We need an adapter that gives a standard microplate a cushioned seat in the swing-out carriers of our bench centrifuges. Labs spin 96-well plates straight on the metal, and the well field sags and cracks. It should take 200 g of plate and contents at 3,400 rpm, 162 mm from the rotor axis, in rooms from 2 to 40 °C. Adapters run in opposed pairs, so keep each under 160 g and pairs matched to 1 g. Expect 4,000 a year.

Plates follow ANSI/SLAS 1 to 4: 127.76 x 85.48 mm, ±0.25, corners R1.6 to R4.8, usually 14.35 mm tall. The base flange is at least 1.27 mm wide and the skirt at least 111 x 75 mm inside. Outer well centres span 99 x 63 mm. Well bottoms sit 1 mm or more above the base and vary by about 0.1 mm. A nominal plate shouldn't shift more than 0.5 mm either way. Leave 5 mm of it standing free for fingers, and keep its base within 18 mm of the carrier floor. The carrier is a metal tub, 135 x 103.5 mm inside, walls 18 mm high, corners cut off by 21 mm lengthwise and 7.5 mm across. Its floor is flat for 112 x 74 mm, then slopes up at 41° at the ends and 35° along the sides. Those slopes stop 29 mm either side of centre at the ends and 48 mm along the sides. Towards the corners the flat runs out to 121 x 89 mm before the same slopes start.

People load it on the bench and lift it out by hand. Spills must wash out completely without tools, and it gets wiped with 70% ethanol or dilute bleach. No autoclaving. We have our own machine shop, sheet-metal room and assembly floor, and we buy from moulders of plastics and rubber, foundries, platers and a turned-parts house.

## Design

**What the spin does**

At 3,400 rpm and 162 mm the acceleration is 356² x 0.162 = 20,530 m/s². I round it up to 20,550, or 2,095 g. The brief asks for 200 g of plate. I size for 240 g, so the plate presses with 0.24 x 20,550 = 4.9 kN. The adapter adds its own weight: at 140 g the carrier floor sees 0.38 x 20,550 = 7.8 kN. The carrier swings out, so this force stays along the wells. It clamps everything together, and no catch is needed. Sideways the adapter only has to stop the plate sliding while the rotor speeds up and brakes.

**Where the plate should bear**

A flat cushion would touch only the base flange, because the wells hang 1 mm higher. The flange overlaps the cushion by about 1.1 mm, or some 340 mm² along the straight edges. At 200 g that is 4,110 / 340 = 12 MPa, and the well field still sags. So the cushion gets a raised centre, 1 mm above its border. Wells and flange then land together. The centre is 106 x 70 mm with R3 corners, so even at 240 g its mean pressure is 4,930 / 7,410 = 0.67 MPa.

The centre reaches 3.5 mm past the outer well centres, so wells up to 7 mm across stand on it whole. At 101 x 65 mm it would reach only 1 mm, and their outer edges would overhang by 2.5 mm. Plate and pad can slip about 0.9 mm apart, and a 7 mm well then overhangs by as much. The skirt keeps about 1.5 mm of clearance at the same extreme.

**A loose rubber pad**

Bonding the cushion in would leave an edge where spills creep under, and a nicked cushion would scrap the whole adapter. A loose pad lifts out for washing, and the spin holds it down. It is chloroprene rubber, 127.5 x 85.3 mm, with a 2.2 mm border. That fills the flat of the tray's floor and keeps the pad under the flange: pushed fully apart, plate and pad still overlap by about 0.2 mm.

The pad's corners are R16 against R2.3 in the tray. This opens a gap of about 6 mm on the diagonal, where a fingernail can start the peel. The price is that the plate's corners overhang the rubber.

Rubber hardly compresses, so a smooth face gives way less easily under wells 0.1 mm too low. Grooves 1 mm wide and 0.4 mm deep, at 1.5 mm pitch, leave narrow crests that can spread sideways. They also keep the plate from sticking.

**Holding plates of any make**

The pocket is 128.5 x 86.3 mm at the floor and opens by 0.5° a side. A nominal plate can shift 0.45 mm at most, and the largest still drops in. The corners matter more than the sides: a plate at the top of its tolerance with R1.6 corners clears the R2.3 pocket by about 0.1 mm, and R3 would foul it.

The rim stands 8 mm above the pad's border. It guides the flange and leaves 6.35 mm of a 14.35 mm plate free.

**Filling the carrier**

The rim is 91.3 mm wide, and alone it would slide 6 mm each way across the carrier. Thickening the long walls to fill that space would make them nearly 8 mm thick, which would sink in moulding. Instead a 5.35 mm ledge on each long side widens the tray to 102 mm, with 0.75 mm of play a side. The ends, 133.5 mm apart, have the same play. The ledge's top is at 18.6 mm, just over the carrier's wall, so the rim stays free for fingers.

Under the ledges and ends, the ribs slope up at the carrier's own angles, 0.9 to 1 mm clear of its slopes, measured level. The walls therefore stop the tray before it can ride up. Four corner feet touch down out to about 117 x 87 mm and steady it on a bench.

**Ribs, not a block**

Filling just the closed cells under the floor would add about 65 cm³, or 78 g of plastic, and take the adapter to 218 g. The tray as drawn but milled in aluminium would weigh about 223 g without its pad. Both break the 160 g limit.

So the floor is 3 mm thick on an open grid: eight cross ribs and five long ones, mostly with 1.6 mm tips and 2 mm roots. The tips have about 1,800 mm² on the carrier: roughly 940 in the cross ribs, 470 in the three inner long ribs, 290 in the outer two and 90 in the feet. Their mean stress is 7,800 / 1,800 = 4.3 MPa.

The largest cell is about 22 x 18 mm. With the pad's and floor's own weight the pressure is 0.83 MPa, and a plate clamped on four sides sees 0.39 x 0.83 x 18² / 3² = 11.7 MPa. At the middle of the tray, where the floor is cut to 2.5 mm, that becomes 17 MPa.

I allow a third of yield. Polypropylene, at about 11 MPa, is out, though it would shrug off ethanol and bleach. Polycarbonate allows about 21 MPa.

The two outer long ribs act as sills. They sit where the cross ribs leave the carrier's flat floor and tie them together under the flange's load.

**Moulding the two pieces**

The tray has 28 closed cells with R1.2 corners, 10.8 mm deep. Milling those in 4,000 trays a year would be slow work with a small cutter. Injection moulding suits them, in a straight-pull tool that parts at the ledge's top. Walls get 0.5° of draft and webs 1°, and every cell opens downward. The webs' crossings are just wide enough for 3 mm ejector pins.

The sprue stands in the middle of the floor. It is clipped, then milled to 0.5 mm below the surface, across 10 mm.

The pad is transfer moulded with its sprue in the middle of the back, inside a shallow dimple. Any stub left there sits in the tray's milled recess. There are no catalogue parts and no fasteners.

**Putting it together**

Cool the tray, clip and mill the sprue, and gauge the pocket. Deflash and wash the pad, then lay it in with the raised centre up. Try a reference plate, weigh the set, and pack it with a partner of equal mass.

**Check against the brief**

- 200 g at 3,400 rpm: the hand sums hold at 240 g with the wells supported. To be tested by spinning.
- No sagging or cracking wells: to be tested for wells 1 mm above the base. Missed for clearly higher wells, since those plates stand on their flange. The flange lies 6 to 8 mm outboard of the main rib tips, and with 240 g on it I estimate 21 MPa in the middle end ribs. That is at my limit, over it at 40 °C, and it is higher right at the contact edges. Before release, such plates need a second pad, drawn with its centre at their measured well height, and another insert in the pad's mould. With its centre kept to 101 x 65 mm, at about 9 g per extra millimetre, this serves wells up to 3 mm above the base; at 106 x 70 mm the set would reach 161 g. The instructions must bar plates with higher wells. The brief doesn't exclude those, so this stays open until the buyer has been asked whether any are in use. The model still has only the 1 mm pad and lacks this second one.
- Outer wells: to be tested. Wells up to 7 mm across stand whole on the raised centre, but overhang it by up to 0.9 mm when plate and pad slip fully apart. On the second pad they would overhang by 2.5 mm even when centred. A 106 x 70 mm centre would cure that, but the set must first lose about 2 g elsewhere, to be settled before release.
- Fit in the carrier: met, 0.75 mm a side and about 0.6 mm at the cut corners.
- Plate fit and shift: met at the drawn sizes, 0.45 mm against 0.5. Both this and the 0.1 mm at the corners are thin margins, so every pocket must pass its gauge.
- Free height: met, 6.35 mm against 5. A lid should come off first, or fingers will lift only the lid.
- Base height: met, 16 mm against 18.
- Mass: met with the 1 mm pad, 140 g against 160. The second pad with a 101 x 65 mm centre brings it to about 157 g at most, still to be checked on the scales.
- Pairs within 1 g: to be tested on the scales, by weighing and sorting. Both adapters of a pair need pads of the same height, matched too. The tray and pad are symmetrical about both centrelines.
- Lifting by hand: to be tested with gloves, since fingers get only 5.4 mm of rim above the ledges.
- Washing without tools: to be tested. The pad peels out from a corner, but its grooves and the tray's cells need a thorough rinse.
- 2 to 40 °C: met with the wells on the 1 mm pad. Chloroprene serves from about -30 to 100 °C, and a third of polycarbonate's yield is still about 19 MPa at 40 °C, against 17 in the floor.
- Ethanol and bleach: to be tested. Polycarbonate can craze under stress, so wipe it unloaded with the pad out, then rinse and dry before a run.
- 4,000 a year: suits one single-cavity tool per piece. Not costed.
- Looks: where ledge, wall and rib ends meet, the plastic is about 5 mm thick, and slight sink may show on the long walls.

design.py (build123d, millimetres) builds the pieces and their assembly, and ends with product, the parts list, where each made piece names the folder of its shop programs. Its other words: bodies: what moves as one, the first standing still; joints: a tree, each at 0 in the pose drawn; loose: taken away before the rest moves; stops: copies that meet at the end of a range; order: each copy with the way it comes from, and how far; show: about six seconds of the product at work; carries: the load of its use; yearly: how many are made in a year; spec: the ratings, loads, sizes and flows of such a product.

FILE: design.py
"""Microplate centrifuge adapter: a ribbed tray with a loose rubber pad."""
from itertools import pairwise
from math import radians, tan

from build123d import *


# Tray: heights above the rib tips
HEIGHT = 24
LEDGE_TOP = 18.6  # the mould parts here
LEDGE_UNDER = 14.8
FLOOR_TOP = 13.8
FLOOR_UNDER = 10.8
SKIRT_UNDER = 10.5
WALL_UNDER = 9.2

# Tray: rim and pocket
NEST_L, NEST_W = 128.5, 86.3  # SBS nest for an ANSI/SLAS 1 plate
NEST_R = 2.3
RIM_R = 4
FLOOR_R = 0.5
WALL = 2.5
LEAD_IN = 0.6
DRAFT = 0.5
ROOT_R = 0.8
BLEND_R = 1
SPOT_D, SPOT_DEPTH, SPOT_R = 10, 0.5, 0.2  # spot face where the sprue stood, with room for the pad's sprue stub
LENGTH, RIM_W = NEST_L + 2 * WALL, NEST_W + 2 * WALL

# Tray: deck with its two ledges
WIDTH = 102
CORNER_CUT, CORNER_ANGLE = 20, 20  # shallow enough to leave 2 of wall at the pocket's corners
LEDGE_R, SKIRT_R = 16, 5
SKIRT_LEAN = 15  # from the floor down, so that the end wall keeps its thickness

# Tray: ribs and feet
RIB = 2.8
WEB, WEB_DRAFT = 1.6, 1  # the ribs where they run under the floor
RIB_EDGE_R = 0.6
CROSS_RIBS = (12, 22.2, 45, 54.4)  # each side of the middle
LONG_PITCH = 20
CELL_R = 1.2
SIDE_KNEE, SIDE_RAMP = 10.5, 35  # height and angle at which a rib's end turns inward
END_KNEE, END_RAMP = 9, 41
KNEE_R = 3
FOOT_X, FOOT_R = 59.5, 1.2
TOE_Y = 43.5  # where the foot begins to slope up
SILL_Y = 35.3  # a long rib that joins the cross ribs where they leave the carrier's floor
PAST = 70  # open bays and slopes run out here

# Pad
PAD_L, PAD_W = NEST_L - 2 * FLOOR_R, NEST_W - 2 * FLOOR_R  # fills the flat of the floor, to lie under an ANSI/SLAS 3 flange
PAD_R, PAD_T = 16, 2.2
WELL_GAP = 1  # well bottoms above the plate's base, ANSI/SLAS 2
CENTRE_L, CENTRE_W, CENTRE_T = 106, 70, PAD_T + WELL_GAP  # carries outer wells up to 7 across
CENTRE_R = 3  # keeps the corners clear of the border's grooves
GROOVE_PITCH, GROOVE_W, GROOVE_DEPTH, GROOVE_FLANK = 1.5, 1, 0.4, 55
END_GROOVES, SIDE_GROOVES, BORDER_INSET = 5, 3, 2.4
CENTRE_GROOVES, CENTRE_INSET = 22, 2.1
BAND = 1.2  # plain border round the raised centre
DIMPLE_D, DIMPLE_DEPTH, PIP_D = 8, 0.4, 3  # in the back, round the trimmed sprue

# Use
PAD_LIFT = 30
RATED_GRAMS, RATED_RCF, RATED_RPM = 240, 2095, 3400
GRAMS = 140
PAD_N, ADAPTER_N, PLATE_N = 0.4, 1.37, 0.7  # weights; the plate is a filled 96-well plate
SEAT_N = 2  # a light press to feel the plate seated
PAD_CORNER = [PAD_L / 2 - PAD_R / 3, PAD_R / 3 - PAD_W / 2, FLOOR_TOP + PAD_T]
PLATE_SEAT = [0, 0, FLOOR_TOP + CENTRE_T]
PLATE_TRAVEL = HEIGHT - PLATE_SEAT[2] + WELL_GAP


def slope(angle):
    return tan(radians(angle))


def ramp(plane, knee, height, angle, reach, start=0):
    """A wedge that slopes the rib tips up through a knee, out to reach each side of the plane."""
    toe = knee - height / slope(angle)
    with BuildPart() as wedge:
        with BuildSketch(plane):
            Polygon((toe, 0), (PAST, 0), (PAST, (PAST - toe) * slope(angle)), align=None)
            split(bisect_by=Plane.YZ.offset(start))
        extrude(amount=reach, both=True)
    return wedge.part


def deck():
    """The solid tray below its rim, with the slopes and the foot of one quarter."""
    x, y = LENGTH / 2, WIDTH / 2
    knee = x - (FLOOR_TOP - END_KNEE) * slope(SKIRT_LEAN)
    parting = Plane.XY.offset(LEDGE_TOP)
    with BuildPart() as body:
        with BuildSketch(parting):
            Polygon((0, 0), (x, 0), (x, y - CORNER_CUT * slope(CORNER_ANGLE)), (x - CORNER_CUT, y), (0, y), align=None)
            mirror(about=Plane.XZ)
            mirror(about=Plane.YZ)
        extrude(amount=-LEDGE_TOP)
        draft(body.faces().filter_by(Axis.Z, reverse=True), parting, -DRAFT)
        add(ramp(Plane.XZ, x, FLOOR_TOP, 90 - SKIRT_LEAN, PAST), mode=Mode.SUBTRACT)
        corners = body.edges().filter_by(Plane.XY, reverse=True)
        fillet([e for e in corners if abs(e.center().Y) > RIM_W / 2], LEDGE_R)
        fillet([e for e in corners if abs(e.center().Y) < RIM_W / 2], SKIRT_R)

        # The ribs slope up to skirt and ledge; the corner foot stands out of both slopes
        add(ramp(Plane.XZ, knee, END_KNEE, END_RAMP, PAST, FOOT_X), mode=Mode.SUBTRACT)
        fillet(body.faces(Select.LAST).filter_by(Axis.X).edges().filter_by(Axis.Y), FOOT_R)
        add(ramp(Plane.XZ, knee, END_KNEE, END_RAMP, 1.5 * LONG_PITCH), mode=Mode.SUBTRACT)
        add(ramp(Plane.YZ, TOE_Y, 0, SIDE_RAMP, PAST), mode=Mode.SUBTRACT)
        add(ramp(Plane.YZ, y, SIDE_KNEE, SIDE_RAMP, sum(CROSS_RIBS[-2:]) / 2), mode=Mode.SUBTRACT)
        fillet(body.edges(Select.NEW).filter_by(Axis.X).sort_by(Axis.Z)[-1], KNEE_R)
    return body.part


def cell(xs, ys, top, taper=DRAFT):
    """A drafted, rounded room between ribs, open downward."""
    with BuildPart() as room:
        with BuildSketch(Plane.XY.offset(-1)), Locations((sum(xs) / 2, sum(ys) / 2)):
            RectangleRounded(xs[1] - xs[0], ys[1] - ys[0], CELL_R)
        extrude(amount=top + 1)
        draft(room.faces().filter_by(Axis.X), Plane.XY, taper)
        fillet(room.edges().group_by(Axis.Z)[-1], ROOT_R)
    return room.part


def gaps(ribs, thickness=RIB):
    """The spans between neighbouring ribs."""
    return [(a + thickness / 2, b - thickness / 2) for a, b in pairwise(ribs)]


def bays():
    """The rooms between the rib ends of one quarter."""
    *columns, end = gaps([-CROSS_RIBS[0], *CROSS_RIBS, PAST])
    rows = gaps([0, LONG_PITCH, 2 * LONG_PITCH, PAST])
    with BuildPart() as rooms:
        for xs in columns:
            add(cell(xs, (SILL_Y + RIB / 2, NEST_W / 2), FLOOR_UNDER))  # outside the sill
            add(cell(xs, (rows[1][1], WIDTH / 2), WALL_UNDER))  # under the long wall
            add(cell(xs, (RIM_W / 2, PAST), LEDGE_UNDER))  # under the ledge
        add([cell(end, ys, SKIRT_UNDER) for ys in rows])  # under the skirt
    return rooms.part


def blends(deck_top):
    """The radii between the long walls and the ledges, which run out at the deck's cut corners."""
    y, high = RIM_W / 2, HEIGHT - LEDGE_TOP
    with BuildPart() as strips:
        with BuildSketch(Plane.YZ) as section:
            Polygon((NEST_W / 2, LEDGE_UNDER), (WIDTH / 2, LEDGE_TOP), (y, LEDGE_TOP), (y - high * slope(DRAFT), HEIGHT), align=None)
            fillet(section.vertices().sort_by_distance((y, LEDGE_TOP))[0], BLEND_R)
        extrude(amount=LENGTH / 2 - RIM_R, both=True)
        mirror(about=Plane.XZ)
        extrude(deck_top, amount=2 * BLEND_R, mode=Mode.INTERSECT)
    return strips.part


def make_tray():
    with BuildPart() as tray:
        add(deck())
        add(bays(), mode=Mode.SUBTRACT)
        fillet(tray.edges(Select.NEW), RIB_EDGE_R)

        # Thin webs with flat tips under the floor; 3 mm ejector pins push on their crossings
        for xs in gaps([-CROSS_RIBS[0], *CROSS_RIBS], WEB):
            add([cell(xs, ys, FLOOR_UNDER, taper=WEB_DRAFT) for ys in gaps([0, LONG_PITCH, SILL_Y], WEB)], mode=Mode.SUBTRACT)
        for plane in (Plane.YZ, Plane.ZX):
            split(bisect_by=plane)
            mirror(about=plane)

        # Rim, level all round, and pocket
        add(blends(tray.faces().sort_by(Axis.Z)[-1]))
        with BuildSketch(Plane.XY.offset(LEDGE_TOP)):
            RectangleRounded(LENGTH, RIM_W, RIM_R)
        extrude(amount=HEIGHT - LEDGE_TOP, taper=DRAFT)
        with BuildSketch(Plane.XY.offset(HEIGHT)):
            RectangleRounded(NEST_L, NEST_W, NEST_R)
            offset(amount=(HEIGHT - FLOOR_TOP) * slope(DRAFT))
        extrude(amount=FLOOR_TOP - HEIGHT, taper=DRAFT, mode=Mode.SUBTRACT)
        fillet(tray.edges(Select.LAST).group_by(Axis.Z)[0], FLOOR_R)
        fillet(tray.edges().group_by(Axis.Z)[-1], LEAD_IN)
        with Locations((0, 0, FLOOR_TOP)):
            Hole(SPOT_D / 2, SPOT_DEPTH)
        fillet(tray.edges(Select.LAST).sort_by(Axis.Z)[0], SPOT_R)
    return tray.part


def groove(outline, ends_only=False):
    """A groove with sloping flanks that runs round an outline, or only beyond the raised centre's ends."""
    box = outline.bounding_box()
    with BuildPart() as ring:
        with BuildSketch(Plane.XZ), Locations((box.max.X, box.max.Z)):
            Trapezoid(GROOVE_W, GROOVE_DEPTH, GROOVE_FLANK, rotation=180, align=(Align.CENTER, Align.MIN))
        sweep(path=outline, transition=Transition.RIGHT)
        if ends_only:
            Box(CENTRE_L + 2 * BAND, PAD_W, 2 * CENTRE_T, mode=Mode.SUBTRACT)
    return ring.part


def make_pad():
    with BuildPart() as pad:
        with BuildSketch():
            RectangleRounded(PAD_L, PAD_W, PAD_R)
        extrude(amount=PAD_T, taper=DRAFT)
        for n in range(END_GROOVES):
            inset = BORDER_INSET + n * GROOVE_PITCH
            with BuildSketch(Plane.XY.offset(PAD_T), mode=Mode.PRIVATE) as path:
                RectangleRounded(PAD_L - 2 * inset, PAD_W - 2 * inset, PAD_R - inset)
            add(groove(path.sketch.wire(), ends_only=n >= SIDE_GROOVES), mode=Mode.SUBTRACT)

        # Raised centre
        with BuildSketch():
            RectangleRounded(CENTRE_L, CENTRE_W, CENTRE_R)
        extrude(amount=CENTRE_T, taper=DRAFT)
        for n in range(CENTRE_GROOVES):
            inset = CENTRE_INSET + n * GROOVE_PITCH
            with BuildSketch(Plane.XY.offset(CENTRE_T), mode=Mode.PRIVATE) as path:
                Rectangle(CENTRE_L - 2 * inset, CENTRE_W - 2 * inset)
            add(groove(path.sketch.wire()), mode=Mode.SUBTRACT)

        # Sprue dimple
        with BuildSketch(Plane.XZ), Locations((PIP_D / 2, 0)):
            Trapezoid((DIMPLE_D - PIP_D) / 2, DIMPLE_DEPTH, GROOVE_FLANK, align=(Align.MIN, Align.MIN))
        revolve(axis=Axis.Z, mode=Mode.SUBTRACT)
    return pad.part


if __name__ == "__main__":
    tray, pad = make_tray(), make_pad()
    assembly = Compound(children=[
        Location((0, 0, 0)) * tray,  # Tray-1
        Location((0, 0, FLOOR_TOP)) * pad,  # Pad-1
    ])

product = {
    "name": "Microplate centrifuge adapter with rubber cushion",
    "yearly": 4000,
    "pieces": {
        "Tray": {"folder": "tray", "material": "PC", "finish": "#4a74e6 plastic"},
        "Pad": {"folder": "pad", "material": "rubber CR", "finish": "black rubber"},
    },
    "bodies": {"tray": ["Tray-1"], "pad": ["Pad-1"]},
    "joints": [{"name": "pad lift", "type": "slide", "on": "tray", "moves": "pad", "at": [0, 0, FLOOR_TOP],
                "axis": [0, 0, 1], "range": [0, PAD_LIFT], "loose": True}],
    "stops": [{"joint": "pad lift", "at": 0, "between": ["Pad-1", "Tray-1"]}],
    "order": [{"put": ["Tray-1"]}, {"put": ["Pad-1"], "from": [0, 0, 1], "travel": PAD_LIFT}],
    "show": [{"move": {"pad lift": PAD_LIFT}, "seconds": 3}, {"move": {"pad lift": 0}, "seconds": 3}],
    "carries": [{"on": ["Pad-1"], "newtons": round((RATED_GRAMS + GRAMS) / 1000 * 9.81 * RATED_RCF)}],  # the plates and the adapter itself at top speed
    "spec": {
        "size": [LENGTH, WIDTH, HEIGHT], "grams": GRAMS, "rcf": RATED_RCF, "rpm": RATED_RPM, "range_c": [2, 40],
        "mates": [["Tray-1", "SBS nest"]],
        "wetted": ["Tray-1", "Pad-1"], "meets": ["water", "ethanol", "bleach"],  # spills and brief wiping only; bleach dilute and rinsed off
        "acts": [
            {"act": "lay the pad in", "joint": "pad lift", "from": PAD_LIFT, "to": 0, "grip": "Pad-1", "at": PAD_CORNER,
             "hold": "Tray-1", "by": ["weight"], "curve": [[PAD_LIFT, -PAD_N], [0, -PAD_N]], "source": "worked"},
            {"act": "plate in nest", "mate": "SBS plate", "at": PLATE_SEAT, "hold": "Tray-1", "by": ["weight"],
             "curve": [[0, -PLATE_N], [PLATE_TRAVEL - 0.1, -PLATE_N], [PLATE_TRAVEL, SEAT_N]], "source": "worked"},
            {"act": "lift", "mate": "swinging carrier", "grip": "Tray-1", "at": [0, -RIM_W / 2, (LEDGE_TOP + HEIGHT) / 2], "by": ["weight"],
             "curve": [[0, 0], [1, ADAPTER_N + PLATE_N], [60, ADAPTER_N + PLATE_N]], "source": "worked"},  # with its plate
            {"act": "plate out of nest", "mate": "SBS plate", "at": PLATE_SEAT, "hold": "Tray-1", "by": ["weight"],
             "curve": [[0, 0], [0.1, PLATE_N], [PLATE_TRAVEL, PLATE_N]], "source": "worked"},
            {"act": "peel the pad out", "joint": "pad lift", "from": 0, "to": PAD_LIFT, "grip": "Pad-1", "at": PAD_CORNER,
             "hold": "Tray-1", "by": ["weight", "suction"], "curve": [[0, 0], [1, 0.6], [3, PAD_N], [PAD_LIFT, PAD_N]], "source": "worked"},  # the suction peak is an estimate
        ],
    },
}
